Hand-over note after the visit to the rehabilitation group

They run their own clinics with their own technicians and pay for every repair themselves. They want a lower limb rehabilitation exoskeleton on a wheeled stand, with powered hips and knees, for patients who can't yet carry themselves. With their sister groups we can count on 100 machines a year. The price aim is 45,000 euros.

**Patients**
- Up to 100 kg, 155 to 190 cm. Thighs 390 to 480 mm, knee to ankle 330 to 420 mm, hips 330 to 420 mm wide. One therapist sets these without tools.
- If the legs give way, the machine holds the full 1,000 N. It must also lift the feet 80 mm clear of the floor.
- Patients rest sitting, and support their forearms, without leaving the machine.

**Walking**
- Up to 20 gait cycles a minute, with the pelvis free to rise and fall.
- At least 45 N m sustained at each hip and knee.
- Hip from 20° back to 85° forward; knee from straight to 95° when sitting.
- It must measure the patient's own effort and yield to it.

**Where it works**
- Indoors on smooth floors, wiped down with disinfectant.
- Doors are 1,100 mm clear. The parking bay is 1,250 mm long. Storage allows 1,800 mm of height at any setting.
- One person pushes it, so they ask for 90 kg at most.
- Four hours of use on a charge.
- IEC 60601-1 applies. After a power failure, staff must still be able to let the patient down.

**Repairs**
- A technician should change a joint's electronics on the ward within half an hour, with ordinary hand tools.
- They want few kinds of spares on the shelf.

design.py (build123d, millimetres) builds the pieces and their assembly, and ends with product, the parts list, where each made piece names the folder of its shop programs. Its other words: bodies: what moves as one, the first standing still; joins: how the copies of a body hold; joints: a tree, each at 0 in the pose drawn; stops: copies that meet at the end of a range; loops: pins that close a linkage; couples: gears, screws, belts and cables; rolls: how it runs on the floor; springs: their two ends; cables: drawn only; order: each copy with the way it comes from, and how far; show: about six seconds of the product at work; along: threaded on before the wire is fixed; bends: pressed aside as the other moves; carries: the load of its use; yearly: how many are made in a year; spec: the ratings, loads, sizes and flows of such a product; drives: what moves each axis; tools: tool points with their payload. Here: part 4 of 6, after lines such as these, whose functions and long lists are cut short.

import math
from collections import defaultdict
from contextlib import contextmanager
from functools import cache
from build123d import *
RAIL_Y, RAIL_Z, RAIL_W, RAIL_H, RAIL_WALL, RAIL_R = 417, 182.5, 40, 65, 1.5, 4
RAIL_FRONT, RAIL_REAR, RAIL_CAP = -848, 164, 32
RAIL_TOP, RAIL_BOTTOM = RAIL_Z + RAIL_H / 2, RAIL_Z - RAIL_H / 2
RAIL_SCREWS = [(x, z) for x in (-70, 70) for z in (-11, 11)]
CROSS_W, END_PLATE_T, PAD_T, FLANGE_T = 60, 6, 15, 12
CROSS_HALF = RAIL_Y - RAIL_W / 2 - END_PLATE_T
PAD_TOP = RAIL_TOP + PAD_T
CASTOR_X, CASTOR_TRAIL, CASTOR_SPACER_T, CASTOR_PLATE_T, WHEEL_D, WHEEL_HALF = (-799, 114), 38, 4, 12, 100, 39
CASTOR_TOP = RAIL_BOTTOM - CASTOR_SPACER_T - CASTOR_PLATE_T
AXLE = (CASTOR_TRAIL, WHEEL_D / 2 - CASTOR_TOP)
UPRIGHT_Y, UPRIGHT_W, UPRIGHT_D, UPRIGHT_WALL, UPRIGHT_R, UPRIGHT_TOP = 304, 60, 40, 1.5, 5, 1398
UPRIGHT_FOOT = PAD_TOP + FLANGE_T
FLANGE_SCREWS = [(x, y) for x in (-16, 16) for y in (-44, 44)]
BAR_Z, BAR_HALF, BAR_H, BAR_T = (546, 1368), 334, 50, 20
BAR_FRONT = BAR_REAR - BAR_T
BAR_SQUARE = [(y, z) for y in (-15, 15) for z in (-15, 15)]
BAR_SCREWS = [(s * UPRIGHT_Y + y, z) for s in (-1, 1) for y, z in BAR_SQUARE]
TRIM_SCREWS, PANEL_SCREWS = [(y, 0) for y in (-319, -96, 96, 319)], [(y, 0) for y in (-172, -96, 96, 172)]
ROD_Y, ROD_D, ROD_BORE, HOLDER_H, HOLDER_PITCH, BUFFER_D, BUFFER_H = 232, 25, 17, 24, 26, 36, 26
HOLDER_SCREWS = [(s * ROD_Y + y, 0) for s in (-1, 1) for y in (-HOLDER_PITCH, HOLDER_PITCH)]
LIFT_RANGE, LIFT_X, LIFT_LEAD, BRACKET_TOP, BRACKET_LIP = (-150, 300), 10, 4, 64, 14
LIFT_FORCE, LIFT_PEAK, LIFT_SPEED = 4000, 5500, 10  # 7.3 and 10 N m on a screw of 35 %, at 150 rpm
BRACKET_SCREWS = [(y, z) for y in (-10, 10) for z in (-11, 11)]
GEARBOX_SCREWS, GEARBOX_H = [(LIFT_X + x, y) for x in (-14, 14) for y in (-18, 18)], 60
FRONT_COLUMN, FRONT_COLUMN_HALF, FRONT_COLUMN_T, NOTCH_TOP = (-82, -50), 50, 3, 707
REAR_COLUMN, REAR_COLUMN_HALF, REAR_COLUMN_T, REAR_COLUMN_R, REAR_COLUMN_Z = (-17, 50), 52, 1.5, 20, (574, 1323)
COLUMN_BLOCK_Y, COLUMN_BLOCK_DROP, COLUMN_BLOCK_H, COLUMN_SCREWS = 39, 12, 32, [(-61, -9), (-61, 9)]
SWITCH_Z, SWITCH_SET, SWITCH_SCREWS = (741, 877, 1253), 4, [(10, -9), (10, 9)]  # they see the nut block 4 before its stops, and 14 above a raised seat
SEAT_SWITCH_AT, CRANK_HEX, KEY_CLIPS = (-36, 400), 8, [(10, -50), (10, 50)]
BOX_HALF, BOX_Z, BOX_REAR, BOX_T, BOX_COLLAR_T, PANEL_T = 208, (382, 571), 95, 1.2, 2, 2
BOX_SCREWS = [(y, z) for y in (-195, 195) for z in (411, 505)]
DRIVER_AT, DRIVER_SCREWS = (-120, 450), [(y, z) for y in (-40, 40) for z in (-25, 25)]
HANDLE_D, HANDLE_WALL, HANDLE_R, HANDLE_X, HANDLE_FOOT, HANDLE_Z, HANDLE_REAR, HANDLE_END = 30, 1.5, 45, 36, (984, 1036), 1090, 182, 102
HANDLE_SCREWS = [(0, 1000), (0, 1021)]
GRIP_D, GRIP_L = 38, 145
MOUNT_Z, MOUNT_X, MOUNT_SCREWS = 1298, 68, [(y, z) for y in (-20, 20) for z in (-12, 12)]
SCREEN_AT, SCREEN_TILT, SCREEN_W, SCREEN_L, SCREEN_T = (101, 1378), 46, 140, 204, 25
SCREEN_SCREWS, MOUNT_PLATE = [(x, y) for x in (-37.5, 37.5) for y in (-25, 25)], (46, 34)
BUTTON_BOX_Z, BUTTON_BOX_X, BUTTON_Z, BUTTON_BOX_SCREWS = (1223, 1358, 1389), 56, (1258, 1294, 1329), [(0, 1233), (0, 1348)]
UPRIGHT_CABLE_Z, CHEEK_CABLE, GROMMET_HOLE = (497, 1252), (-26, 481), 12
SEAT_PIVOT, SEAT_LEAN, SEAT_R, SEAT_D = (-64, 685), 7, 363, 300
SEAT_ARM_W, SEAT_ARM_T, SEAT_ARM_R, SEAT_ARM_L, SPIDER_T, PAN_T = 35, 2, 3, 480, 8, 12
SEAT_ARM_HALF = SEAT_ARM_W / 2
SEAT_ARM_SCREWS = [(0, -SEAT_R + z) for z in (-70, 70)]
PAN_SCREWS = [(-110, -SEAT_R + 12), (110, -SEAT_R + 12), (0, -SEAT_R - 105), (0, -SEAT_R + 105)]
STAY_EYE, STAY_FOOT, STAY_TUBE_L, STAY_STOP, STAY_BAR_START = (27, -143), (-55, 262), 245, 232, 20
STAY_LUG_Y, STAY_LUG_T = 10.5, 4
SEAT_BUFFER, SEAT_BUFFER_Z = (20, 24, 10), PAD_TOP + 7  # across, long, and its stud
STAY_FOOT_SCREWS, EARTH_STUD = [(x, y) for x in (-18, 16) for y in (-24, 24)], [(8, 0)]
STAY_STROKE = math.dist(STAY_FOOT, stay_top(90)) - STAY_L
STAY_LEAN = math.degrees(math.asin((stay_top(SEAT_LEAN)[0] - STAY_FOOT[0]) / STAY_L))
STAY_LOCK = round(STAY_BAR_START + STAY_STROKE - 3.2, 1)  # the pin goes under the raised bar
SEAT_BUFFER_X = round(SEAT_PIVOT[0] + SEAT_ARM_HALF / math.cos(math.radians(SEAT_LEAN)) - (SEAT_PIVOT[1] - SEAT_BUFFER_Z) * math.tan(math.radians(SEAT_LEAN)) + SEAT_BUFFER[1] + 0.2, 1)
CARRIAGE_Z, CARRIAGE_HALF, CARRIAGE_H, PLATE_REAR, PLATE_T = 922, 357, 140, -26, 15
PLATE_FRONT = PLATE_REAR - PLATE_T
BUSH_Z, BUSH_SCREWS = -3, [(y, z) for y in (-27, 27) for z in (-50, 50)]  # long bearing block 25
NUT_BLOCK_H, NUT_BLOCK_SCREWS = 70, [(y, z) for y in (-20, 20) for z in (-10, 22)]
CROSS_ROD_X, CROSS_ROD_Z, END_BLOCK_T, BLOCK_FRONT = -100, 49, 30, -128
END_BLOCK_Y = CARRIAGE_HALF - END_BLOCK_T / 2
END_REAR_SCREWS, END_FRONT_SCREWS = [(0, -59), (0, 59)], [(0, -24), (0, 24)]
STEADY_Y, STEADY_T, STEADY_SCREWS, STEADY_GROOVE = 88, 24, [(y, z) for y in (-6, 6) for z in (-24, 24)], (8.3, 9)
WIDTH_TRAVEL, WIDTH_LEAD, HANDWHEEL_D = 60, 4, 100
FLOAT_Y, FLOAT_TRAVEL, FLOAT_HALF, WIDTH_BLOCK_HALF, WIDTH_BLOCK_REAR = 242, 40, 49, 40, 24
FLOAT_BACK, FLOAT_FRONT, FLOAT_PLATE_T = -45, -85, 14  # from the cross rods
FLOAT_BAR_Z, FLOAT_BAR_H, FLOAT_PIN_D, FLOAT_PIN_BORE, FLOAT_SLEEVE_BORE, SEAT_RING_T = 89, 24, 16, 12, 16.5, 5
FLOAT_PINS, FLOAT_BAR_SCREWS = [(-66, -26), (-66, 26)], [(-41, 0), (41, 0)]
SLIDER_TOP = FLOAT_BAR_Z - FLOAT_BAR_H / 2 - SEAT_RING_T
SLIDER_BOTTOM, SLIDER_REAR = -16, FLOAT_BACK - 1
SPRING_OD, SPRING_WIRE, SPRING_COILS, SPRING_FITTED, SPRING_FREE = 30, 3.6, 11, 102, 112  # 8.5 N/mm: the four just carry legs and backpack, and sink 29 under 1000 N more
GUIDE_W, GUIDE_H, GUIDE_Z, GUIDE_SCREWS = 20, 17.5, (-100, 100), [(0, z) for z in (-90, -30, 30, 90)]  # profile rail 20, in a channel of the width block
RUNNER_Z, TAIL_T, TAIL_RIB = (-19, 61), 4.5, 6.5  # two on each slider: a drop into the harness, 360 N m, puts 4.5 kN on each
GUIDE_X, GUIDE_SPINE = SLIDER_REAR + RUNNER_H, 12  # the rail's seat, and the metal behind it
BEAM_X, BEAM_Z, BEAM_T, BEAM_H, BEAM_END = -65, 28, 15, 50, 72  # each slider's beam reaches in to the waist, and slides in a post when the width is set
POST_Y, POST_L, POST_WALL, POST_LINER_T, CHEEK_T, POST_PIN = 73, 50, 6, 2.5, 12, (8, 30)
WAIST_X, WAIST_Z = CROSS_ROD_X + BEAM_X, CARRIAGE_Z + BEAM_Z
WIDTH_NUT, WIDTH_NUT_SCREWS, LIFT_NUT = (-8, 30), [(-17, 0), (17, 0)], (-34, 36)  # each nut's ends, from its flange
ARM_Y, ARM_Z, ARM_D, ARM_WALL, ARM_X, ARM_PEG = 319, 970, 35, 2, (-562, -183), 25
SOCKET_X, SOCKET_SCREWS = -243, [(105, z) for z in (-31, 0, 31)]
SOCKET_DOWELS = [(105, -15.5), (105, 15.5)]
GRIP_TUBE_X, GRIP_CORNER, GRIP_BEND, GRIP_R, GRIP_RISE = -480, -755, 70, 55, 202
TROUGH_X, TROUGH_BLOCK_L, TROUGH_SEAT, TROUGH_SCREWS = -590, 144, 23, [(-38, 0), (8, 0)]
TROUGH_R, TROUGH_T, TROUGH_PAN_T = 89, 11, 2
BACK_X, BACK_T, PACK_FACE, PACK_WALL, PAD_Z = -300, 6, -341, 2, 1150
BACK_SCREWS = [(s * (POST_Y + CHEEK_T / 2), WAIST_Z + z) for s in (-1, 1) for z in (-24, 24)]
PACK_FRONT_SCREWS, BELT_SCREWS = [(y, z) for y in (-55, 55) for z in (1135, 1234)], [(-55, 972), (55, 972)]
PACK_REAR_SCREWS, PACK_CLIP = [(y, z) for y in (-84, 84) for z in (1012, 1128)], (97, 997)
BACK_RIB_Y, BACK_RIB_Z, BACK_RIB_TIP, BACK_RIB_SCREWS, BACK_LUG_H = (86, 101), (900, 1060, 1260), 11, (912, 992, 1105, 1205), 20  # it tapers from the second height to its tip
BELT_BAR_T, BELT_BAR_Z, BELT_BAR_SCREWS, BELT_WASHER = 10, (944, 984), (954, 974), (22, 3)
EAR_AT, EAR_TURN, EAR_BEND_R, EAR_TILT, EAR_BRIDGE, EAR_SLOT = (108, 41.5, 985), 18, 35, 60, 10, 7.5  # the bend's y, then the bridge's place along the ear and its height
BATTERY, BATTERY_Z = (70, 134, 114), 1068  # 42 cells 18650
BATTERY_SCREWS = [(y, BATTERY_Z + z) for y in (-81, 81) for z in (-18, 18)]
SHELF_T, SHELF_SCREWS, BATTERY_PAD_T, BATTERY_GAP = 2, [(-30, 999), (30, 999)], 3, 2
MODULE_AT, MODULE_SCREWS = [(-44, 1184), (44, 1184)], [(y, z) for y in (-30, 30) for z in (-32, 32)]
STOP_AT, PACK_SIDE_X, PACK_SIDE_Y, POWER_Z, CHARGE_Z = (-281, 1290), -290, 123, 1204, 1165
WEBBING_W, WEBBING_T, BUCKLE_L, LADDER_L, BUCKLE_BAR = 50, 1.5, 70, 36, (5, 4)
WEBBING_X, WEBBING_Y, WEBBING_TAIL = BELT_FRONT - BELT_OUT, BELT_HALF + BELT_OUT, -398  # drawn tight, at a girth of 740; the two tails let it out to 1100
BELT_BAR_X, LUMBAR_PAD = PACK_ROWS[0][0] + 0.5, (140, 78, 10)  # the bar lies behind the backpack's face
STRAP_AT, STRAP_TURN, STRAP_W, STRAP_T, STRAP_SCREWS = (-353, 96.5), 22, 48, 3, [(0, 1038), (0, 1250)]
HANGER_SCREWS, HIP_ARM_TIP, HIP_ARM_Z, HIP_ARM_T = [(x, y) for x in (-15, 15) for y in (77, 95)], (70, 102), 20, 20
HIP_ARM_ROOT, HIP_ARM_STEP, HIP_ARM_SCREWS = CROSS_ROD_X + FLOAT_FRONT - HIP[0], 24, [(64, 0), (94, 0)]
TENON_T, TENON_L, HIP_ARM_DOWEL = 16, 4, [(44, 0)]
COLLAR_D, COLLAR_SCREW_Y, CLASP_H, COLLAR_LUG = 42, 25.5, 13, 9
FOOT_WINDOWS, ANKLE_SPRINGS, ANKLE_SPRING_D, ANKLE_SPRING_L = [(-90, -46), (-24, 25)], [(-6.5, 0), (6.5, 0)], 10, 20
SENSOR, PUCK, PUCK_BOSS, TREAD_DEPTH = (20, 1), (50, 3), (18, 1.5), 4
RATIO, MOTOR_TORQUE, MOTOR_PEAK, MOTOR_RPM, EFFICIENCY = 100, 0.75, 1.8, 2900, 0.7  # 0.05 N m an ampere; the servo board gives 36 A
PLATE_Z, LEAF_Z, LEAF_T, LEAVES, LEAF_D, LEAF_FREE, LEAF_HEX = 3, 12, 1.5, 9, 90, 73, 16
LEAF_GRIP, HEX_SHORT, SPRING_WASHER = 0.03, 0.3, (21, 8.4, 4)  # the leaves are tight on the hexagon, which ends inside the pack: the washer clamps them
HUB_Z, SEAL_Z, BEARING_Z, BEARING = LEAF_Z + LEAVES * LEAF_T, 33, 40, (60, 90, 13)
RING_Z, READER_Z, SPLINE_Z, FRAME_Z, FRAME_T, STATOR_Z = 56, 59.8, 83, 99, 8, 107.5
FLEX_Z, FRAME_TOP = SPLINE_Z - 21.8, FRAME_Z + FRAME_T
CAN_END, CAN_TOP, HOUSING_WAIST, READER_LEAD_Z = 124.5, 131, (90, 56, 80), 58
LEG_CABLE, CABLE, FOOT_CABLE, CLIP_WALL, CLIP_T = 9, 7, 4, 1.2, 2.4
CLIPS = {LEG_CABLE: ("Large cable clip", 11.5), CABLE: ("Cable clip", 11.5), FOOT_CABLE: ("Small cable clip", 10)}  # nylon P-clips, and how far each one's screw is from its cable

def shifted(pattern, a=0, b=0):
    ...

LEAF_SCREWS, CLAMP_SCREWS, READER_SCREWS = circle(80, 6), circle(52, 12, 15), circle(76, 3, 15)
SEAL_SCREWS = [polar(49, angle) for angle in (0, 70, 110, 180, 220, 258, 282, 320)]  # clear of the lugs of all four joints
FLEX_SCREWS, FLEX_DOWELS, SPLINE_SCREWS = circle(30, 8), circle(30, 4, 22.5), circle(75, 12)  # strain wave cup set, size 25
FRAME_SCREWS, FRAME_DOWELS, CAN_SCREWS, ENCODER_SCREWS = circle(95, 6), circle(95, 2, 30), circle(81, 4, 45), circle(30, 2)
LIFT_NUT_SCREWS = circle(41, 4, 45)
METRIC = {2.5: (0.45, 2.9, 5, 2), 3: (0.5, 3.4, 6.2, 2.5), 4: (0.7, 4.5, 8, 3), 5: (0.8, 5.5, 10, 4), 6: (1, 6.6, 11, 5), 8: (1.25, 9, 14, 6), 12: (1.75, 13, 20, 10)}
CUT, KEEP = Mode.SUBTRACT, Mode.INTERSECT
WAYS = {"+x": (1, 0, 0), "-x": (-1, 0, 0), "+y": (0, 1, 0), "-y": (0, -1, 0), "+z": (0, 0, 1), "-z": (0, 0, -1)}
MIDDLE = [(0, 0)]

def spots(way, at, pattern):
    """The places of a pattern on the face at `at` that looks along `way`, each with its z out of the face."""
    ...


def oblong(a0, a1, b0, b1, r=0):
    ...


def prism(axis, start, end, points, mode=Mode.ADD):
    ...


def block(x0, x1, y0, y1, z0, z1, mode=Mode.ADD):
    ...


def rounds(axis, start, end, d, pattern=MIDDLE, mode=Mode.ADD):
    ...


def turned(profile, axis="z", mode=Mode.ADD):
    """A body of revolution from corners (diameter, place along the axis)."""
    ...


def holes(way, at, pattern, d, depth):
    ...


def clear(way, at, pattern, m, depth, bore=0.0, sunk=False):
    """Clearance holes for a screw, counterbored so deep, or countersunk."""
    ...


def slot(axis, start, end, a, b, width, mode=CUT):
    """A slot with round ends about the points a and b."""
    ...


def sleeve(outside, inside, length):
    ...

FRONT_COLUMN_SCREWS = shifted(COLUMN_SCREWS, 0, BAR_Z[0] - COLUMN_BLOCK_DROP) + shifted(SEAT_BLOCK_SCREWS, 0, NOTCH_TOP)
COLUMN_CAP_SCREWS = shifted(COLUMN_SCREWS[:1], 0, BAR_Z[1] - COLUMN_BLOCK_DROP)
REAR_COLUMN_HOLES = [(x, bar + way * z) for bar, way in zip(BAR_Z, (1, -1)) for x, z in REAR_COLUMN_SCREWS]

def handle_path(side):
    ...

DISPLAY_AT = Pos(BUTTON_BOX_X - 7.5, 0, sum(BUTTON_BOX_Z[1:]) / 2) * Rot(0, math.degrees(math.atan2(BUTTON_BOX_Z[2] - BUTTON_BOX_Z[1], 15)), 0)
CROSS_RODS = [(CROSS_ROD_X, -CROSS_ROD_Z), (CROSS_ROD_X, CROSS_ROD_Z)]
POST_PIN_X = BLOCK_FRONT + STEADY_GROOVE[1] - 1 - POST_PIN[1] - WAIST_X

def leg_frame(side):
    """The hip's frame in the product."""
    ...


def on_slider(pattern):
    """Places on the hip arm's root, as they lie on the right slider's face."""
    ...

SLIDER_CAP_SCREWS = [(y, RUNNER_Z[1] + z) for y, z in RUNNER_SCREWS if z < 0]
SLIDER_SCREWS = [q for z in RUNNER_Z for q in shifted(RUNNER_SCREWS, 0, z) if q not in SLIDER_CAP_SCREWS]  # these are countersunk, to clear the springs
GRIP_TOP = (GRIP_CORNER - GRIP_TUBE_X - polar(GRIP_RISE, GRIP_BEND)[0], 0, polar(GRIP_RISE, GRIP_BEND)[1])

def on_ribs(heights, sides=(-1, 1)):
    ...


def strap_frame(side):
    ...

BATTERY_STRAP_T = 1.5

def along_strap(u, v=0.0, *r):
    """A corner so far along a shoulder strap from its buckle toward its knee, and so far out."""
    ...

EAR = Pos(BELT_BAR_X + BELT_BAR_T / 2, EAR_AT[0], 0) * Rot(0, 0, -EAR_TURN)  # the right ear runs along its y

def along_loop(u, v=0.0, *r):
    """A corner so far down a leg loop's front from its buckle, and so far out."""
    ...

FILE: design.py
def make_width_screw():
    shoulder, nut = CARRIAGE_HALF - END_BLOCK_T, FLOAT_Y - WIDTH_BLOCK_HALF
    with BuildPart() as p:
        turned([(0, -385), (12.01, -385), (12.01, -shoulder), (16, -shoulder), (16, shoulder), (12.01, shoulder), (12.01, shoulder + 16), (0, shoulder + 16)], "y")
        for side in (-1, 1):  # stop rings
            for y in (nut + WIDTH_NUT[1] + 3, nut + WIDTH_NUT[0] - WIDTH_TRAVEL - 3):
                rounds("y", side * y - 3, side * y + 3, 22)
        block(-8, 8, -385, -CARRIAGE_HALF - 2, 5, 8, CUT)
    return p.part


def make_width_nut():
    low, top = WIDTH_NUT
    with BuildPart() as p:
        turned([(16.1, low), (44, low), (44, 0), (24, 0), (24, top), (16.1, top)], "y")
        clear("+y", 0, WIDTH_NUT_SCREWS, 4, 8)
    return p.part


def make_handwheel():
    """From the back of its hub, outward along z."""
    with BuildPart() as p:
        rounds("z", 0, 26, 28)
        with Locations((0, 0, 32)):
            Torus(HANDWHEEL_D / 2 - 5.5, 6.5)
        with BuildPart(mode=Mode.PRIVATE) as spoke:
            prism("y", -7, 7, [(10, 16), (42, 28), (42, 35), (10, 25)])
        with PolarLocations(0, 3, 52):
            add(spoke.part)
        rounds("z", 26, 50, 17)
        holes("-z", 0, MIDDLE, 12.04, 28)
        holes("+y", 14, [(0, 9)], 5, 12)
    return p.part


def make_module(x, y, z, pattern, m):
    """A boxed module on the face x = 0, with tapped feet."""
    with BuildPart() as p:
        prism("x", 0, x, oblong(-y / 2, y / 2, -z / 2, z / 2, 3))
        if pattern:
            holes("-x", 0, pattern, m, 7)
    return p.part


def make_battery():
    with BuildPart() as p:
        prism("z", -BATTERY[2] / 2, BATTERY[2] / 2, oblong(0, BATTERY[0], -BATTERY[1] / 2, BATTERY[1] / 2, 8))
    return p.part


def make_seat_buffer():
    d, length, stud = SEAT_BUFFER
    with BuildPart() as p:
        turned([(0, -stud), (6, -stud), (6, 0), (d, 0), (d, 3), (d / 2, length, 4), (0, length)])
    return p.part


def make_limit_switch():
    with BuildPart() as p:
        block(0, 20, 0, 17, -15, 15)
        holes("-y", 0, SWITCH_SCREWS, 3, 8)
    return p.part


def make_panel_button(collar=22, high=3):
    with BuildPart() as p:
        turned([(0, -22), (14, -22), (14, -11), (16, -11), (16, 0), (collar, 0), (collar - 2, high), (15, high), (15, high - 1), (14, high - 1), (14, high), (0, high)])
    return p.part


def make_stop_button():
    with BuildPart() as p:
        turned([(0, -42), (21, -42), (21, -13), (22, -13), (22, 0), (29.5, 0), (29.5, 10), (22, 10), (22, 16), (35, 16), (35, 27, 6), (0, 29)])
    return p.part


def make_charge_display():
    with BuildPart() as p:
        prism("z", 0, 1.5, oblong(-14, 14, -26, 26, 2))
        block(-7.7, 7.7, -17.7, 17.7, -7, 0)
    return p.part


def make_tablet():
    with BuildPart() as p:
        prism("z", 4, SCREEN_T, oblong(5.5 - SCREEN_L / 2, SCREEN_L / 2 - 5.5, 5.5 - SCREEN_W / 2, SCREEN_W / 2 - 5.5, 9))
        block(-79.5, 79.5, -55.5, 55.5, SCREEN_T - 1, SCREEN_T, CUT)
        holes("-z", 4, SCREEN_SCREWS, 4, 10)
    return p.part


def make_tablet_glass():
    with BuildPart() as p:
        block(-78, 78, -54, 54, SCREEN_T - 1, SCREEN_T)
    return p.part


SCREEN_FRAME = Pos(SCREEN_AT[0], 0, SCREEN_AT[1]) * Rot(0, SCREEN_TILT, 0)


def make_ball_mount():
    back, ball, (a, b) = UPRIGHT_D / 2, 1368, MOUNT_PLATE
    with BuildPart() as plate:
        prism("z", -4, 0, oblong(-a, a, -b, b, 6))
        for s in (-1, 1):
            slot("z", -4, 0, (-10, s * 27), (14, s * 27), 5)
    with BuildPart() as p:
        rounds("x", back, back + 5, 60, [(0, MOUNT_Z)])
        rounds("x", back, MOUNT_X, 16, [(0, MOUNT_Z)])
        prism("z", MOUNT_Z - 10, ball + 8, oblong(MOUNT_X - 16, MOUNT_X + 16, -15, 15, 12))
        rounds("y", 0, 30, 14, [(MOUNT_X, 1338)])
        rounds("y", -17, 0, 10, [(MOUNT_X, 1338)])
        prism("y", 28, 36, [(MOUNT_X - 4, 1314), (MOUNT_X + 4, 1314), (MOUNT_X + 11, 1338), (MOUNT_X + 4, 1362), (MOUNT_X - 4, 1362), (MOUNT_X - 11, 1338)])
        clear("-x", back, shifted(MOUNT_SCREWS, 0, MOUNT_Z), 4, 5)
        with Locations(SCREEN_FRAME):
            add(plate.part)
            rounds("z", -7, -4, 36, [(-16, 0)])
            rounds("z", -32, -4, 18, [(-16, 0)])
            clear("+z", 0, SCREEN_SCREWS, 4, 4)
    return p.part


def make_tube_plug(outside, bore):
    with BuildPart() as p:
        turned([(0, 1), (outside - 1, 1), (outside, 0), (bore + 0.06, 0), (bore + 0.06, -9), (bore - 1, -10), (bore - 4, -10), (bore - 4, -1), (0, -1)])
    return p.part


def make_grommet(panel):
    """It is pushed in from outside, over its cone. The panel's outer face is on z = 0."""
    with BuildPart() as p:
        turned([(8, 2), (16, 2, 0.8), (16, 0), (GROMMET_HOLE, 0), (GROMMET_HOLE, -panel), (14, -panel), (14, -panel - 0.5), (11, -panel - 3), (8, -panel - 3)])
    return p.part


def make_charging_port():
    """With the two tabs of its cap."""
    with BuildPart() as p:
        add(make_panel_button(collar=23, high=4))
        for s in (-1, 1):
            slot("z", 2.5, 4, (s * 9.5, 0), (s * 14, 0), 3.5, Mode.ADD)
    return p.part


def make_service_cover():
    with BuildPart() as p:
        slot("y", 0, 3, (0, CHARGE_Z - POWER_Z - 5), (0, 6), 17.4, Mode.ADD)
        for start, end, width in ((-2.5, 0, 10), (-4, -2.5, 12.4)):
            slot("y", start, end, (0, CHARGE_Z - POWER_Z), (0, 0), width, Mode.ADD)
    return p.part


def make_cable_clip(d):
    """The cable runs along y, and the screw is at +x."""
    rise, reach = d / 2 + CLIP_WALL, CLIPS[d][1]
    with BuildPart() as p:
        rounds("y", -5, 5, 2 * rise, [(0, rise)])
        block(0, reach + 5, -5, 5, 0, CLIP_T)
        rounds("y", -5, 5, d, [(0, rise)], CUT)
        holes("+z", CLIP_T, [(reach, 0)], 4.4, CLIP_T)
    return p.part


def make_battery_pad():
    with BuildPart() as p:
        block(-BATTERY_PAD_T, 0, -50, 50, -25, 25)
    return p.part


def make_ankle_spring():
    """One on each side of the pin, under the tongue, they bring the foot back level"""
    with BuildPart() as p:
        rounds("z", 0, ANKLE_SPRING_L, ANKLE_SPRING_D)
    return p.part


def make_buckle(length, width):
    bar, high = BUCKLE_BAR
    with BuildPart() as p:
        prism("z", 0, 9, oblong(-length / 2, length / 2, -width / 2, width / 2, 4))
        for s in (-1, 1):
            block(s * (length / 2 - bar), s * (length / 2 - 2 * bar), 4 - width / 2, width / 2 - 4, 0, 9, CUT)
            block(s * (length / 2 - bar), s * length / 2, 4 - width / 2, width / 2 - 4, high, 9, CUT)
            block(-length / 8, length / 8, s * (width / 2 - 9), s * (width / 2 - 3), 0, 9, CUT)
    return p.part


def make_belt_washer():
    d, t = BELT_WASHER
    with BuildPart() as p:
        add(sleeve(d, METRIC[6][1], t))
        clear("+z", t, MIDDLE, 6, t, sunk=True)
    return p.part


def make_encoder_magnet():
    with BuildPart() as p:
        rounds("z", 0, 2.5, 6)
    return p.part


def make_force_sensor():
    with BuildPart() as p:
        rounds("z", 0, SENSOR[1], SENSOR[0])
    return p.part


# ---------------------------------------------------------------- assembly: each copy's place, its body, its joins and its step
PLACES, BODIES, JOINS, ORDER = defaultdict(list), defaultdict(list), [], []
JOINTS, STOPS, COUPLES, LOOPS, SPRINGS, BENDS, DRIVES, TOOLS, WHEELS = ([] for _ in range(9))
HERE, FLIP, ABOUT_FACE, ALONG_X, ALONG_Y = Location(), Rot(180, 0, 0), Rot(0, 0, 180), Rot(0, 90, 0), Rot(-90, 0, 0)
SIDES = {-1: "left", 1: "right"}
SCREWS = {"Cap": "ISO4762", "Button": "ISO7380", "Countersunk": "ISO10642", "Set": "ISO4026"}


class Bench:
    """The frame that places are given in, the body that is being built, and the list that takes its steps."""
    frame, body, steps = HERE, "frame", ORDER


@contextmanager
def within(frame=HERE, body=None):
    before = Bench.frame, Bench.body
    Bench.frame, Bench.body = Bench.frame * frame, body or Bench.body
    yield
    Bench.frame, Bench.body = before


def point(x=0, y=0, z=0):
    return [round(v, 3) for v in (Bench.frame * Pos(x, y, z)).position]


def heading(way):
    return [round(v, 6) for v in (Bench.frame * Pos(WAYS.get(way, way))).position - Bench.frame.position]


def signed(axis, sign):
    return ("+" if sign > 0 else "-") + axis


def hand(side):
    """A piece of the right side serves the left when it is turned over."""
    return HERE if side > 0 else FLIP


def copy(name, place=HERE, body=None):
    PLACES[name].append(Bench.frame * place)
    BODIES[body or Bench.body].append(f"{name}-{len(PLACES[name])}")
    return f"{name}-{len(PLACES[name])}"


def step(copies, way, travel):
    Bench.steps.append({"put": copies, "from": heading(way), "travel": travel} if Bench.steps else {"put": copies})
    return copies


def put(name, places=HERE, way="+z", travel=30, body=None, **joins):
    """One step for one or more copies of a piece; a join is named with the copy that it is made to."""
    copies = step([copy(name, place, body) for place in (places if isinstance(places, list) else [places])], way, travel)
    JOINS.extend([one, other, kind] for kind, other in joins.items() for one in copies)
    return copies[0]


@contextmanager
def aside(name, way, travel):
    """What is put inside is built on its own, and then goes in as one."""
    outer, Bench.steps = Bench.steps, []
    yield
    ORDER.append({"group": name, "steps": Bench.steps})
    Bench.steps = outer
    step(["@" + name], way, travel)


def screws(kind, m, length, way, at, pattern=MIDDLE, travel=None):
    return put(f"{kind} screw M{m}x{length}", spots(way, at, pattern), way, travel or length + 2)


def fit_clasp(nose, way):
    """In the collar's frame."""
    put("Clasp collar", way=way, travel=20, clamp=nose)
    put("Cam lever", Pos(COLLAR_LUG, COLLAR_SCREW_Y, CLASP_H / 2) * ALONG_X, "+x", 25)


def fit_clip(d, at, toward, out, screw=8):
    """A P-clip on the face that looks along out, with its screw so long."""
    with within(Plane(at, x_dir=toward, z_dir=WAYS[out]).location):
        clip = put(CLIPS[d][0], travel=12)
        screws("Button", 4, screw, "+z", CLIP_T, [(CLIPS[d][1], 0)])
    return clip


def thread(name, place=HERE, **joins):
    """A strap that is threaded through what holds it."""
    strap = copy(name, place)
    Bench.steps.append({"put": [strap], "in_place": "threaded"})
    JOINS.extend([strap, other, kind] for kind, other in joins.items())
    return strap


def fit_plunger(name, on):
    """In the frame of the face that it is screwed into."""
    plunger = step([copy("Index plunger"), copy("Index pin", body=name)], "+z", 40)
    joint("slide", name, on, (0, 0, 0), "+z", (0, 6), holds_by=plunger)
    return plunger[1]


def ball_bearing(size, place, way, inner_body=None):
    return step([copy(f"Bearing {size} outer ring", place), copy(f"Bearing {size} inner ring", place, inner_body)], way, 20)


def join(kind, one, *others):
    JOINS.extend([one, other, kind] for other in others)


def joint(kind, name, on, at, axis, reach=None, **more):
    JOINTS.append({"name": name, "type": kind, "on": on, "moves": name, "at": point(*at), "axis": heading(axis), **({"range": list(reach)} if reach else {}), **more})
    return name


def stop(name, at, *between):
    STOPS.append({"joint": name, "at": at, "between": list(between)})


def fit_castor(name):
    swivel, wheel, axle = f"{name} swivel", f"{name} wheel", (AXLE[0], 0, AXLE[1])
    tyres = [copy("Castor tyre", Pos(axle) * Pos(0, y, 0), wheel) for y in (-28, 28)]
    step([copy("Castor mount"), copy("Castor hood", body=swivel), copy("Castor wheels", Pos(axle), wheel), *tyres], "-z", 20)
    joint("hinge", swivel, "frame", (0, 0, -14), "+z")
    WHEELS.append([joint("hinge", wheel, swivel, axle, "+y"), *tyres])


def build_base():
    member = put("Cross member", Pos(0, 0, RAIL_Z))
    pad = put("Stay pad", Pos(0, 0, RAIL_TOP), weld=member)
    join("weld", put("Stay rib", Pos(0, 0, RAIL_TOP), "-x", weld=member), pad)
    for side, label in SIDES.items():
        put("End plate", Pos(0, side * (CROSS_HALF + END_PLATE_T / 2), RAIL_Z), signed("y", side), weld=member)
        put("Upright pad", Pos(0, side * UPRIGHT_Y, RAIL_TOP), weld=member)
        with within(Pos(0, side * RAIL_Y, 0)):
            with aside(f"{label} rail", signed("y", side), 30):
                rail = put("Rail", Pos(0, 0, RAIL_Z) * hand(side))
                for x in CASTOR_X:
                    spacer = put("Castor spacer", Pos(x, 0, RAIL_BOTTOM - CASTOR_SPACER_T), "-z", weld=rail)
                    put("Castor plate", Pos(x, 0, CASTOR_TOP), "-z", weld=spacer)
                put("Rail insert", Pos(0, side * (RAIL_WALL - RAIL_W / 2), RAIL_Z) * hand(side), "+x", 260)
            screws("Cap", 8, 20, signed("y", -side), -side * (RAIL_W / 2 + END_PLATE_T), shifted(RAIL_SCREWS, 0, RAIL_Z))
            put("Front cap", Pos(RAIL_FRONT, 0, RAIL_Z) * ABOUT_FACE, "-x", glue=rail)
            put("Rear cap", Pos(RAIL_REAR, 0, RAIL_Z), "+x", glue=rail)
            put("Corner cover", Pos(0, 0, RAIL_Z) * Rot(0, 0, 90 - 90 * side), "+z", 90)
            for x, end in zip(CASTOR_X, ("front", "rear")):
                with within(Pos(x, 0, CASTOR_TOP)):
                    fit_castor(f"{label} {end}")
        with within(Pos(0, side * UPRIGHT_Y, 0)):
            with aside(f"{label} upright", "+z", 30):
                upright = put("Upright", Pos(0, 0, UPRIGHT_FOOT))
                put("Upright flange", Pos(0, 0, PAD_TOP), "-z", weld=upright)
                put("Rivet nut M6", spots("-x", -UPRIGHT_D / 2, [q for z in BAR_Z for q in shifted(BAR_SQUARE, 0, z)]), "-x", 20, crimp=upright)
                put("Rivet nut M6", spots("+x", UPRIGHT_D / 2, HANDLE_SCREWS), "+x", 20, crimp=upright)
                put("Rivet nut M4", spots("+x", UPRIGHT_D / 2, BUTTON_BOX_SCREWS if side > 0 else shifted(MOUNT_SCREWS, 0, MOUNT_Z)), "+x", 20, crimp=upright)
                for way, z in zip((-1, 1), UPRIGHT_CABLE_Z):
                    put("Upright grommet", spots(signed("x", way), way * UPRIGHT_D / 2, [(0, z)]), signed("x", way), 8, snap=upright)
            screws("Cap", 8, 20, "+z", PAD_TOP + 6, FLANGE_SCREWS)
            put("Upright cap", Pos(0, 0, UPRIGHT_TOP), glue=upright)


def build_bar(top):
    """A cross bar with what it carries; the top one has its bracket upside down."""
    put("Cross bar")
    put("Rod holder", [Pos(0, side * ROD_Y, 0) for side in SIDES], "+x")
    with within(FLIP if top else HERE):
        bracket = put("Lift bracket", way="+x")
        outer, inner = ball_bearing("6002", Pos(LIFT_X, 0, -BAR_H / 2), "-z", "lift screw")
        join("glue", outer, bracket)
        races = step([copy("Thrust bearing seat", Pos(LIFT_X, 0, BRACKET_TOP - 8)), copy("Thrust bearing race", Pos(LIFT_X, 0, BRACKET_TOP - 3.45), "lift screw")], "+z", 20)
    join("press", "Lift screw-1", inner, races[1])
    screws("Cap", 6, 20, "-x", BAR_FRONT + 10, HOLDER_SCREWS)
    screws("Cap", 8, 20, "-x", BAR_FRONT + 10, BRACKET_SCREWS)
    for side in SIDES:
        with within(Pos(0, 0, -COLUMN_BLOCK_DROP) * hand(side)):
            put("Column block", way="-x")
            screws("Cap", 6, 45, "-x", FRONT_COLUMN[0] + FRONT_COLUMN_T + 9, [(COLUMN_BLOCK_Y, 0)])


def build_width_block(side):
    """In the block's frame, with its float and the hip's arm."""
    label = SIDES[side]
    width, floating = f"{label} width", f"{label} float"
    sideways = lambda pattern: [(side * y, z) for y, z in on_slider(pattern)]
    block_copy = put("Width block", hand(side))
    for y, way in ((-WIDTH_BLOCK_HALF, "-y"), (WIDTH_BLOCK_HALF - 30, "+y")):
        put("Guide bush", [Pos(0, y, z) * ALONG_Y for _, z in CROSS_RODS], way, 35, press=block_copy)
    put("Dowel 6x16", spots(signed("y", side), side * (FLOAT_HALF - 8), shifted(SOCKET_DOWELS, SOCKET_X - CROSS_ROD_X, ARM_Z - CARRIAGE_Z)), signed("y", side), 12, press=block_copy)
    put("Float rail", way="-x", travel=35)
    screws("Cap", 5, 20, "-x", GUIDE_X - GUIDE_H + 8.5, GUIDE_SCREWS)
    with within(body=floating), aside(floating + " unit", "-z", GUIDE_Z[1] - GUIDE_Z[0]):
        slider = put(f"{label.title()} slider")
        with aside(f"{label} hip arm", "-x", 20):
            arm = put("Hip arm", Bench.frame.inverse() * leg_frame(side) * Pos(0, 0, HIP_ARM_Z) * Rot(0, 90 + 90 * side, 0))
            put("Dowel 6x16", spots("+x", FLOAT_FRONT + TENON_L - 8, sideways(HIP_ARM_DOWEL)), "+x", 12, press=arm)
        screws("Cap", 8, 45, "+x", SLIDER_REAR - 10, sideways(HIP_ARM_SCREWS))
        put("Float runner", [Pos(0, 0, z) for z in RUNNER_Z], "+x")
        for kind, pattern in (("Countersunk", SLIDER_SCREWS), ("Cap", SLIDER_CAP_SCREWS)):
            for way in SIDES:  # they come from the side, at the arm's stepped root; a long driver passes beside the arm
                places = spots("-x", SLIDER_REAR - TAIL_T, [(y, z) for y, z in pattern if way * y > 0])
                Bench.steps.append({"put": [copy(f"{kind} screw M5x10", place) for place in places], "path": [[-46, 0, 0], [0, way * 200, 0]]})
    pins = step([copy("Float pin", Pos(x, y, -FLOAT_BAR_Z - FLOAT_BAR_H / 2)) for x, y in FLOAT_PINS], "+z", 180)
    for x, y in FLOAT_PINS:
        spring = put("Float spring", Pos(x, y, -SLIDER_TOP), "-z", 140)
        SPRINGS.append({"copy": spring, "from": [width, point(x, y, -SLIDER_TOP)], "to": [floating, point(x, y, SPRING_FITTED - SLIDER_TOP)]})
    stop(floating, -FLOAT_TRAVEL, slider, put("Float sleeve", [Pos(x, y, -SLIDER_TOP) for x, y in FLOAT_PINS], "-z", 100))
    for way in (-1, 1):
        ring = put("Spring seat", [Pos(x, y, way * (SLIDER_TOP + SEAT_RING_T)) * hand(-way) for x, y in FLOAT_PINS], signed("z", way), 35)
        put("Float bar", Pos(0, 0, way * FLOAT_BAR_Z) * hand(way), signed("z", way))
        screws("Cap", 6, 45, "-x", FLOAT_FRONT + 8, shifted(FLOAT_BAR_SCREWS, 0, way * FLOAT_BAR_Z))
        screws("Set", 5, 10, "-x", FLOAT_PINS[0][0] - FLOAT_PIN_D / 2 - 10, [(y, way * FLOAT_BAR_Z) for _, y in FLOAT_PINS])
        for at, pin in zip(FLOAT_PINS, pins):
            put("Pin plug", spots(signed("z", way), way * (FLOAT_BAR_Z + FLOAT_BAR_H / 2), [at]), signed("z", way), 15, press=pin)
    stop(floating, 0, slider, ring)
    joint("slide", width, "lift", (0, 0, 0), signed("y", -side), (0, WIDTH_TRAVEL))
    joint("slide", floating, width, (GUIDE_X - GUIDE_H / 2, 0, 0), "+z", (-FLOAT_TRAVEL, 0), **({"after": {"lift": FLOAT_TRAVEL}} if side < 0 else {}))


def build_waist_post():
    """From the beam's middle line."""
    post = put("Waist post")
    put("Post liner", way="+y", travel=POST_L + 5, glue=post)
    put("Dowel 8x30", spots("+x", POST_PIN_X, [(STEADY_Y, 0)]), "+x", 20, press=post)


def build_carriage():
    """From the carriage's middle height."""
    plate = put("Carriage plate")
    put("Bush block", [Pos(0, side * ROD_Y, BUSH_Z) for side in SIDES], "+x")
    screws("Cap", 8, 30, "-x", PLATE_FRONT, [q for side in SIDES for q in shifted(BUSH_SCREWS, side * ROD_Y, BUSH_Z)])
    with aside("lift screw and nut", "+x", 30):
        screw, nut = step([copy("Lift screw", Pos(LIFT_X, 0, BAR_Z[0] - CARRIAGE_Z), "lift screw"), copy("Lift nut", Pos(LIFT_X, 0, -NUT_BLOCK_H / 2))], "+z", 0)
        put("Nut block", travel=520)
        screws("Cap", 5, 20, "-z", -NUT_BLOCK_H / 2 - 10, shifted(LIFT_NUT_SCREWS, LIFT_X))
    screws("Cap", 8, 20, "-x", PLATE_FRONT + 9, NUT_BLOCK_SCREWS)
    COUPLES.append({"follows": "lift screw", "drive": "lift", "ratio": -360 / LIFT_LEAD, "between": [screw, nut], "unit": True})
    for end in LIFT_RANGE:
        stop("lift", end, nut, screw)
    ends = [side * END_BLOCK_Y for side in SIDES]
    with aside("width gear", "-x", 30):  # the rods go through the loose blocks and line them up, before these are screwed to the plate
        nuts = {side: copy("Width nut", Pos(CROSS_ROD_X, side * (FLOAT_Y - WIDTH_BLOCK_HALF), 0) * hand(side), f"{label} width") for side, label in SIDES.items()}
        screw = step([copy("Width screw", Pos(CROSS_ROD_X, 0, 0), "handwheel"), *nuts.values()], "+z", 0)[0]
        for side, label in SIDES.items():
            put("Rod steady", Pos(0, side * STEADY_Y, 0), "-x", 80)
            with within(Pos(WAIST_X, 0, BEAM_Z) * hand(side), "waist"), aside(f"{label} waist post", "-x", 20):
                build_waist_post()
            with within(Pos(CROSS_ROD_X, side * FLOAT_Y, 0), f"{label} width"):
                with aside(f"{label} width block", signed("y", side), 200):
                    build_width_block(side)
                screws("Cap", 4, 16, signed("y", -side), side * (WIDTH_NUT[0] - WIDTH_BLOCK_HALF), WIDTH_NUT_SCREWS)
            with within(Pos(0, side * END_BLOCK_Y, 0) * hand(side)), aside(f"{label} end block", "+y", 70):
                end_block = put("End block")
                outer, inner = ball_bearing("6901", Pos(CROSS_ROD_X, -END_BLOCK_T / 2, 0) * ALONG_Y, "-y", "handwheel")
            join("glue", outer, end_block)
            join("press", inner, screw)
            COUPLES.append({"follows": f"{label} width", "drive": "handwheel", "ratio": WIDTH_LEAD / 360, "between": [nuts[side], screw], "unit": True})
        put("Cross rod", [Pos(x, 0, z) for x, z in CROSS_RODS], "+y", 2 * CARRIAGE_HALF + 10)
    screws("Cap", 8, 20, "+x", PLATE_REAR - 9, [q for y in ends for q in shifted(END_REAR_SCREWS, y)])
    screws("Cap", 6, 80, "-x", BLOCK_FRONT + 20, [q for y in ends for q in shifted(END_FRONT_SCREWS, y)])
    screws("Cap", 6, 20, "+x", PLATE_REAR - 7, [q for side in SIDES for q in shifted(STEADY_SCREWS, side * STEADY_Y)])
    screws("Set", 8, 12, "-x", CROSS_ROD_X - ROD_D / 2 - 12, [(y, z) for y in ends for _, z in CROSS_RODS])
    # The waist rides on both sliders' beams, so that the patient rises and falls with the hips on all four springs.
    joint("slide", "waist", "left float", (WAIST_X, -POST_Y - POST_L / 2, BEAM_Z), "-y", (0, WIDTH_TRAVEL))
    LOOPS.append({"between": ["lift", "waist"], "type": "slot", "at": point(BLOCK_FRONT + 4, -STEADY_Y, BEAM_Z), "axis": [1, 0, 0], "along": [0, 0, 1]})
    LOOPS.append({"between": ["waist", "right float"], "type": "slot", "at": point(WAIST_X, POST_Y + POST_L / 2, BEAM_Z), "axis": [1, 0, 0], "along": [0, 1, 0]})
    for k, rod in enumerate(CROSS_RODS, 1):
        for side in SIDES:
            put("Rod plug", spots(signed("y", side), side * CARRIAGE_HALF, [rod]), signed("y", side), 15, press=f"Cross rod-{k}")
    turns = 360 * WIDTH_TRAVEL / WIDTH_LEAD
    joint("hinge", "handwheel", "lift", (CROSS_ROD_X, -CARRIAGE_HALF, 0), "+y", (0, turns), holds_by=[screw, nuts[1]])
    for end in (0, turns):
        stop("handwheel", end, screw, nuts[1])

def build_lift():
    rods = [(side * ROD_Y, 0) for side in SIDES]
    joint("slide", "lift", "frame", (LIFT_X, 0, CARRIAGE_Z), "+z", LIFT_RANGE)
    joint("hinge", "lift screw", "frame", (LIFT_X, 0, BAR_Z[0]), "+z")
    with within(Pos(0, 0, BAR_Z[0])):
        with aside("lower bar", "-x", 80):
            build_bar(top=False)
        screws("Cap", 6, 25, "-x", BAR_FRONT + 10, BAR_SCREWS)
        for y, _ in rods:
            put("Rod buffer", Pos(0, y, HOLDER_H / 2), travel=BAR_Z[1] - BAR_Z[0] + 10, press=put("Lift rod", Pos(0, y, -HOLDER_H / 2)))
        screws("Set", 6, 6, "+x", ROD_D / 2 + 6, rods)
    with within(Pos(0, 0, CARRIAGE_Z), "lift"), aside("carriage", "+z", 940):
        build_carriage()
    with within(Pos(0, 0, BAR_Z[1])):
        for k, (y, _) in enumerate(rods, 1):
            for count in (2, 1):
                put("Rod buffer", Pos(0, y, -HOLDER_H / 2 - count * BUFFER_H), travel=90, press=f"Lift rod-{k}")
        with aside("top bar", "+z", 110):
            build_bar(top=True)
        screws("Cap", 6, 25, "-x", BAR_FRONT + 10, BAR_SCREWS)
        screws("Set", 6, 6, "+x", ROD_D / 2 + 6, rods)
    with within(Pos(0, 0, BAR_Z[0] - BAR_H / 2)):
        motor = step([copy("Lift motor"), copy("Lift motor hub", Pos(LIFT_X, 0, 0), "lift screw")], "-z", 55)
        screws("Cap", 5, 70, "-z", -GEARBOX_H, GEARBOX_SCREWS)
    # It has no brake of its own: the screw locks itself, and the motor turns along when the screw is wound by hand
    DRIVES.append({"joint": "lift", "by": motor, "rated": LIFT_FORCE, "peak": LIFT_PEAK, "speed": LIFT_SPEED, "brake": True})


def build_seat():
    arm_frame, stay_frame = Pos(SEAT_PIVOT[0], 0, SEAT_PIVOT[1]) * Rot(0, SEAT_LEAN, 0), Pos(STAY_FOOT[0], 0, STAY_FOOT[1]) * Rot(0, STAY_LEAN, 0)
    with aside("seat linkage", "-x", 60):
        with within(arm_frame, "seat"):
            arm = put("Seat arm")
            put("Stay lug", [Pos(0, y, 0) for y in (STAY_LUG_Y, -STAY_LUG_Y - STAY_LUG_T)], "+x", weld=arm)
            put("Seat spider", way="-x")
            screws("Button", 6, 10, "+x", SEAT_ARM_T - SEAT_ARM_HALF, SEAT_ARM_SCREWS, travel=50)
            face = -SEAT_ARM_HALF - SPIDER_T
            pan = put("Seat pan", Pos(face, 0, -SEAT_R), "-x")
            screws("Countersunk", 5, 20, "-x", face - PAN_T, PAN_SCREWS)
            put("Seat cushion", Pos(face - PAN_T, 0, -SEAT_R) * Rot(0, -90, 0), "-x", glue=pan)
        put("Seat block", Pos(0, 0, NOTCH_TOP), travel=60)
        put("Shoulder screw 8x45", spots("-y", -SEAT_ARM_W / 2 - 9.5, [SEAT_PIVOT]), "-y", 60)
        with aside("stay", "+x", 50):
            with within(stay_frame, "stay"):
                tube = put("Stay tube")
                bar = put("Stay bar", travel=STAY_TUBE_L, body="stay bar")
                pin = put("Spring pin 6x25", Pos(0, -12.5, STAY_STOP) * ALONG_Y, "+y", press=tube)
                put("Lock pin", spots("+y", 12.5, [(0, STAY_LOCK)]), "+y", 35, "lock pin")
                joint("hinge", "stay", "frame", (0, 0, 0), "+y")
                joint("slide", "stay bar", "stay", (0, 0, STAY_STOP), "+z", (-0.5, round(STAY_STROKE, 1)))
                joint("slide", "lock pin", "stay", (0, 12.5, STAY_LOCK), "+y", (0, 35), loose=True)  # its balls keep it in; it is pulled to raise the seat, and goes back under the bar
            with aside("stay foot", "-z", 40):
                put("Stay foot", Pos(0, 0, PAD_TOP))
                buffer = put("Seat buffer", spots("-x", SEAT_BUFFER_X, [(0, SEAT_BUFFER_Z)]), "-x", 12)
            put("Shoulder screw 8x35", spots("-y", -22, [STAY_FOOT]), "-y", 50)
        with within(arm_frame, "seat"):
            put("Shoulder screw 8x30", spots("-y", -STAY_LUG_Y - STAY_LUG_T, [STAY_EYE]), "-y", 50)
            put("Lock nut M6", spots("+y", 30 - STAY_LUG_Y - STAY_LUG_T, [STAY_EYE]), "+y", 15)
            LOOPS.append({"between": ["stay bar", "seat"], "at": point(STAY_EYE[0], 0, STAY_EYE[1]), "axis": [0, 1, 0]})
    screws("Cap", 6, 20, "+z", PAD_TOP + 7.5, STAY_FOOT_SCREWS, travel=70)
    screws("Set", 6, 35, "+z", PAD_TOP + 37, EARTH_STUD, travel=15)
    put("Lock nut M6", spots("+z", PAD_TOP + 14, EARTH_STUD), travel=25)
    joint("hinge", "seat", "frame", (SEAT_PIVOT[0], 0, SEAT_PIVOT[1]), "+y", (0, 90 - SEAT_LEAN), after={"lift": LIFT_RANGE[1], "left hip": 75, "right hip": 75})
    stop("seat", 0, arm, buffer)
    stop("seat", 90 - SEAT_LEAN, bar, pin)


def build_covers():
    with aside("box panel", "-x", 20):
        put("Box panel")
        put("Lift driver", Pos(BAR_FRONT, *DRIVER_AT), "+x")
        screws("Button", 3, 8, "-x", BAR_FRONT - PANEL_T, shifted(DRIVER_SCREWS, *DRIVER_AT))
        put("Limit switch", Pos(BAR_FRONT - PANEL_T, *SEAT_SWITCH_AT) * Rot(0, 0, 90), "-x")  # it sees the stay while the seat is folded
        screws("Button", 3, 8, "+x", BAR_FRONT, shifted(SWITCH_SCREWS, *SEAT_SWITCH_AT))
    screws("Button", 4, 10, "-x", BAR_FRONT - PANEL_T, shifted(PANEL_SCREWS, 0, BAR_Z[0]))
    with aside("rear column", "+x", 80):
        put("Rear column")
        put("Limit switch", [Pos(0, REAR_COLUMN_T - REAR_COLUMN_HALF, z) for z in SWITCH_Z], "+y", 20)
        screws("Button", 3, 8, "-y", -REAR_COLUMN_HALF, [q for z in SWITCH_Z for q in shifted(SWITCH_SCREWS, 0, z)])
    for side in SIDES:
        screws("Button", 4, 8, signed("y", side), side * REAR_COLUMN_HALF, REAR_COLUMN_HOLES)
    with aside("rear box", "+x", 140):
        box = put("Rear box")
        put("Box collar", weld=box)
        for side, label in SIDES.items():
            cheek = put(f"{label.title()} box cheek", way=signed("y", side), weld=box)
            put("Box grommet", spots(signed("y", side), side * BOX_HALF, [CHEEK_CABLE]), signed("y", side), 8, snap=cheek)
        clips = [fit_clip(LEG_CABLE, (x, y, BOX_Z[0]), (1, 0, 0), "-z", screw=10) for x, y in KEY_CLIPS]
        put("Lock nut M4", spots("+z", BOX_Z[0] + BOX_T, shifted(KEY_CLIPS, CLIPS[LEG_CABLE][1])), "+z", 10)
        join("clamp", put("Lowering key", Pos(KEY_CLIPS[0][0], 0, BOX_Z[0] - LEG_CABLE / 2 - CLIP_WALL), "+y", 170), *clips)
    put("Tapping screw 2.9x9.5", spots("-x", BAR_FRONT - PANEL_T, BOX_SCREWS), "-x", 15)
    build_seat()
    put("Front column", travel=900)
    with within(Pos(0, 0, BAR_Z[1])):
        put("Top cover", travel=80)
        screws("Countersunk", 5, 12, "+z", BAR_H / 2 + 4, GEARBOX_SCREWS[::3])
        put("Top trim", way="+z", travel=60)
        screws("Countersunk", 4, 12, "-x", BAR_FRONT - 4, TRIM_SCREWS)
        put("Column cap", way="-x", travel=50)
    for side in SIDES:
        screws("Button", 5, 12, signed("y", side), side * FRONT_COLUMN_HALF, FRONT_COLUMN_SCREWS)
        screws("Button", 5, 20, signed("y", side), side * 56, COLUMN_CAP_SCREWS)


def panel_part(name, places, way, wall, nut):
    put(name, places, way, 50)
    put(nut, [place * Pos(0, 0, -wall) * FLIP for place in places], signed(way[1], -1 if way[0] == "+" else 1), 42 if "22" in nut else 22)


def build_controls():
    for side, label in SIDES.items():
        with within(Pos(0, side * UPRIGHT_Y, 0)):
            with within(Pos(HANDLE_X, 0, HANDLE_FOOT[1])), aside(f"{label} handle", "+x", 30):
                handle = put(f"{label.title()} push handle", weld=put("Handle foot"))
                put("Grip", spots(signed("y", side), handle_path(side)[-1][1], [handle_path(side)[-1][::2]]), signed("y", -side), GRIP_L + 5, press=handle)
                put("Handle plug", spots(signed("y", -side), handle_path(side)[-1][1], [handle_path(side)[-1][::2]]), signed("y", -side), 15, press=handle)
            screws("Cap", 6, 35, "+x", HANDLE_X + 4, HANDLE_SCREWS)
    with within(Pos(0, -UPRIGHT_Y, 0)):
        put("Ball mount", way="+x")
        screws("Button", 4, 16, "+x", UPRIGHT_D / 2 + 5, shifted(MOUNT_SCREWS, 0, MOUNT_Z))
        with within(SCREEN_FRAME):
            put("Screen case")
            step([copy("Tablet"), copy("Tablet glass")], "+z", 30)
            screws("Button", 4, 16, "-z", -4, SCREEN_SCREWS)
    with within(Pos(0, UPRIGHT_Y, 0)):
        with aside("button box", "+x", 30):
            box = put("Button box")
            panel_part("Lift button", spots("+x", BUTTON_BOX_X, [(0, z) for z in BUTTON_Z[:2]]), "+x", 3, "Panel nut M16")
            panel_part("Power button", spots("+x", BUTTON_BOX_X, [(0, BUTTON_Z[2])]), "+x", 3, "Panel nut M16")
            with within(DISPLAY_AT):
                put("Charge display", glue=box)
        screws("Cap", 4, 16, "+x", UPRIGHT_D / 2 + 6, BUTTON_BOX_SCREWS)


def build_backpack():
    front = BACK_X - BACK_T
    with aside("backpack", "-x", 30):
        put("Back plate")
        for label in SIDES.values():
            put(f"{label.title()} back rib", way="-x")
        screws("Countersunk", 6, 20, "+x", BACK_X, on_ribs(BACK_RIB_SCREWS))
        put("Battery shelf", Pos(BACK_X, 0, 0), "+x")
        screws("Button", 4, 8, "+x", BACK_X + SHELF_T, SHELF_SCREWS)
        with within(Pos(BACK_X, 0, BATTERY_Z)):
            put("Battery", way="+x")
            with aside("battery strap", "+x", 80):
                put("Battery pad", Pos(BATTERY[0] + BATTERY_GAP, 0, 0), "-x", 10, glue=put("Battery strap"))
        screws("Button", 4, 8, "+x", BACK_X + BATTERY_STRAP_T, BATTERY_SCREWS)
        for name, at in zip(("Power board", "Controller"), MODULE_AT):
            put(name, Pos(BACK_X, *at), "+x")
            screws("Button", 3, 12, "-x", front, shifted(MODULE_SCREWS, *at))
        for side in SIDES:
            fit_clip(LEG_CABLE, (BACK_X, side * PACK_CLIP[0], PACK_CLIP[1]), (0, -side, 0), "+x")
        with aside("rear shell", "+x", 100):
            put("Pack rear")
            panel_part("Stop button", spots("+z", STOP_AT[1], [(STOP_AT[0], 0)]), "+z", 3, "Panel nut M22")
            for name, z in (("Power button", POWER_Z), ("Charging port", CHARGE_Z)):
                panel_part(name, spots("-y", -PACK_SIDE_Y, [(PACK_SIDE_X, z)]), "-y", 3, "Panel nut M16")
            put("Service cover", Pos(PACK_SIDE_X, PACK_SIDE_Y, POWER_Z), "+y")
        screws("Cap", 4, 10, "+x", BACK_X + 4, PACK_REAR_SCREWS, travel=95)
    screws("Cap", 6, 20, "-x", front, BACK_SCREWS)
    put("Belt bar", way="-x", travel=60)
    screws("Countersunk", 6, 25, "-x", BELT_BAR_X, on_ribs(BELT_BAR_SCREWS))
    shell = put("Pack front", way="-x", travel=70)
    screws("Button", 5, 20, "-x", PACK_FACE + 21, PACK_FRONT_SCREWS)
    put("Back pad", Plane((PACK_FACE, 0, PAD_Z), x_dir=(0, -1, 0), z_dir=(-1, 0, 0)).location, "-x", glue=shell)  # by self-adhesive hook-and-loop tape, so that it peels off the screws
    build_harness()


def on_strap(along, t):
    """The frame of a buckle that lies on a strap."""
    (x, z), (x1, z1), (x2, z2) = (along(u, t / 2 + v) for u, v in ((0, 0), (1, 0), (0, 1)))
    return Plane((x, 0, z), x_dir=(x1 - x, 0, z1 - z), z_dir=(x2 - x, 0, z2 - z)).location


def build_harness():
    webbing_face = PACK_FACE - WEBBING_T
    with aside("belt", "-x", 30):
        put("Belt buckle", Plane((WEBBING_X - WEBBING_T / 2, 0, BELT_SCREWS[0][1]), x_dir=(0, -1, 0), z_dir=(-1, 0, 0)).location)
        belt = thread("Waist belt", sew=thread("Belt webbing"))
    put("Belt washer", spots("-x", webbing_face, BELT_SCREWS), "-x", 10)
    screws("Countersunk", 6, 20, "-x", webbing_face - BELT_WASHER[1], BELT_SCREWS)
    put("Lumbar pad", way="-x", travel=15, glue=belt)
    for side in SIDES:
        with within(Pos(EAR.position.X, side * EAR_AT[0], 0) * Rot(0, 0, -side * EAR_TURN) * Pos(0, side * EAR_AT[1], EAR_AT[2]) * Rot(side * (EAR_TILT - 90), 0, 0) * ABOUT_FACE):
            with within(on_strap(along_loop, WEBBING_T)):
                put("Loop buckle")
            thread("Loop pad", glue=thread("Leg loop"))
        with within(strap_frame(side)):
            strap = put("Shoulder strap", way="-x")
            put("Strap patch", way="-x", travel=10, sew=strap)
            with within(on_strap(along_strap, STRAP_T)):
                put("Strap buckle", sew=strap)
            thread("Strap end")
            for at, t in zip(STRAP_SCREWS, (WEBBING_T, STRAP_T)):
                put("Strap washer", spots("-x", STRAP_T / 2 - t, [at]), "-x", 10)
                screws("Button", 5, 12, "-x", STRAP_T / 2 - t - 1.2, [at])


def build_armrest(side):
    with within(Pos(SOCKET_X, 0, 0) * hand(side)):
        socket = put("Arm socket", way="+y")
        screws("Cap", 8, 25, "+y", FLOAT_Y + FLOAT_HALF - ARM_Y + 12, SOCKET_SCREWS, travel=110)
        arm = put("Arm tube", Pos(ARM_X[0] - SOCKET_X, 0, 0) * ALONG_X, "-x", 70, glue=socket)
        put("Spring pin 6x45", spots("+y", -22.5, [(ARM_X[1] - ARM_PEG - SOCKET_X, 0)]), "+y", 50, press=arm)
    with within(Pos(TROUGH_X, 0, 0)):
        holder = put("Trough block", way="-x", travel=55, glue=arm)
        for way in (-1, 1):
            screws("Button", 5, 6, signed("y", way), way * 22, [(ARM_X[0] + ARM_PEG - TROUGH_X, 0)])
        with within(Plane((-TROUGH_BLOCK_L / 2 - CLASP_H / 2, 0, 0), x_dir=(0, side, 0), z_dir=(-side, 0, 0)).location * Pos(0, 0, -CLASP_H / 2)):
            fit_clasp(holder, signed("z", side))
        with within(Pos(GRIP_TUBE_X - TROUGH_X, 0, 0)):
            tube = put("Grip tube", way="-x", travel=210)
            with within(Pos(GRIP_TOP) * Rot(0, 90 + GRIP_BEND, 0)):
                put("Grip", way="-z", travel=GRIP_L + 5, press=tube)
                put("Handle plug", FLIP, "-z", 15, press=tube)
        for way in (-1, 1):
            screws("Set", 5, 6, signed("y", way), way * (HANDLE_D / 2 + 6), [(-48, 0)])
        pan = put("Trough pan", Pos(0, 0, TROUGH_SEAT + TROUGH_PAN_T))
        screws("Button", 5, 8, "+z", TROUGH_SEAT + TROUGH_PAN_T + 0.13, TROUGH_SCREWS)
        put("Forearm trough", Pos(0, 0, TROUGH_SEAT + TROUGH_PAN_T), glue=pan)


def build_drive(name, above):
    """The housing and the circular spline swing with the link; the flexspline and the hub stay with the link above."""
    rotor = f"{name} rotor"
    housing = put("Gear housing")
    put("Dowel 4x12", [Pos(x, y, FRAME_Z - 7) for x, y in FRAME_DOWELS], travel=10, press=housing)
    put("Grease seal", Pos(0, 0, READER_Z), "-z")
    put("Ring reader", Pos(0, 0, READER_Z), "-z")
    screws("Cap", 2.5, 6, "-z", READER_Z - 1.6, READER_SCREWS)
    with aside(f"{name} output", "-z", 35):
        hub = put("Output hub", body=above)
        with aside(f"{name} seal", "+z", 25):
            ring = put(f"{name.capitalize()} seal ring")
            put("Lip seal", Pos(0, 0, SEAL_Z), "-z", 10, press=ring)
        step([copy("Output bearing outer ring", Pos(0, 0, BEARING_Z)), copy("Output bearing inner ring", Pos(0, 0, BEARING_Z), above)], "+z", 20)
        with within(body=above):
            outer, inner = ball_bearing("6805", Pos(0, 0, 39), "+z")
            clamp = put("Hub clamp")
            screws("Countersunk", 4, 16, "+z", RING_Z + 0.5, CLAMP_SCREWS)
            shaft = put("Spring shaft", travel=55)
            for k in reversed(range(LEAVES)):  # pressed on while the shaft's flange can still stand on the press
                put("Spring leaf", Pos(0, 0, LEAF_Z + k * LEAF_T), "-z", 20, press=shaft)
            put("Spring washer", Pos(0, 0, LEAF_Z - SPRING_WASHER[2]), "-z", 10)
            screws("Button", 8, 16, "-z", LEAF_Z - SPRING_WASHER[2])
            put("Dowel 4x12", [Pos(x, y, FLEX_Z - 7) for x, y in FLEX_DOWELS], travel=10, press=shaft)
            join("glue", outer, hub)
            join("press", inner, shaft)
            put("Link encoder ring", Pos(0, 0, RING_Z), glue=clamp)
            put("Gear encoder ring", Pos(0, 0, RING_Z + 0.7), glue=shaft)
    screws("Cap", 3, 16, "-z", SEAL_Z + 3.2, SEAL_SCREWS)
    with within(body=above):
        flexspline = put("Flexspline", Pos(0, 0, SPLINE_Z), travel=45)
        put("Flexspline washer", Pos(0, 0, FLEX_Z + 5.3), travel=40)
        screws("Cap", 4, 16, "+z", FLEX_Z + 7.3, FLEX_SCREWS)
    put("Circular spline", Pos(0, 0, SPLINE_Z))
    screws("Cap", 4, 16, "+z", SPLINE_Z + 10, SPLINE_SCREWS)
    with aside(f"{name} motor", "+z", 30):
        frame = put("Pod frame")
        front = ball_bearing("6802", Pos(0, 0, FRAME_Z + 1), "+z", rotor)
        with within(body=rotor):
            with aside(f"{name} rotor and shaft", "+z", 30):
                shaft = put("Rotor shaft")
                magnets = put("Motor rotor", Pos(0, 0, STATOR_Z), "-z", 40, glue=shaft)
                put("Encoder magnet", Pos(0, 0, CAN_END + 4), glue=shaft)
            put("Rotor key", Pos(0, 0, SPLINE_Z), "+y", 5)
            generator = put("Wave generator", Pos(0, 0, SPLINE_Z), "-z", 20)
            put("Rotor washer", Pos(0, 0, SPLINE_Z - 1), "-z", 10)
            screws("Cap", 4, 8, "-z", SPLINE_Z - 1)
        with aside(f"{name} stator and can", "+z", 30):
            can = put("Motor can")
            stator = put("Motor stator", Pos(0, 0, STATOR_Z), "-z", glue=can)
        screws("Cap", 3, 10, "+z", FRAME_TOP + 3, CAN_SCREWS)
        rear = ball_bearing("6802", Pos(0, 0, CAN_END), "+z", rotor)
        join("glue", front[0], frame)
        join("press", shaft, front[1], rear[1])
        put("Wave washer", Pos(0, 0, CAN_END + 5))
        put("Motor encoder", Pos(0, 0, CAN_TOP))
        screws("Button", 2.5, 8, "+z", CAN_TOP + 3.5, ENCODER_SCREWS)
    screws("Cap", 4, 16, "+z", FRAME_TOP, FRAME_SCREWS)
    gain = RATIO * EFFICIENCY
    COUPLES.append({"follows": rotor, "drive": name, "ratio": RATIO, "between": [generator, flexspline], "unit": True})
    DRIVES.append({"joint": name, "by": [stator, magnets], "rated": int(MOTOR_TORQUE * gain), "peak": int(MOTOR_PEAK * gain), "speed": 6 * MOTOR_RPM / RATIO, "brake": False})
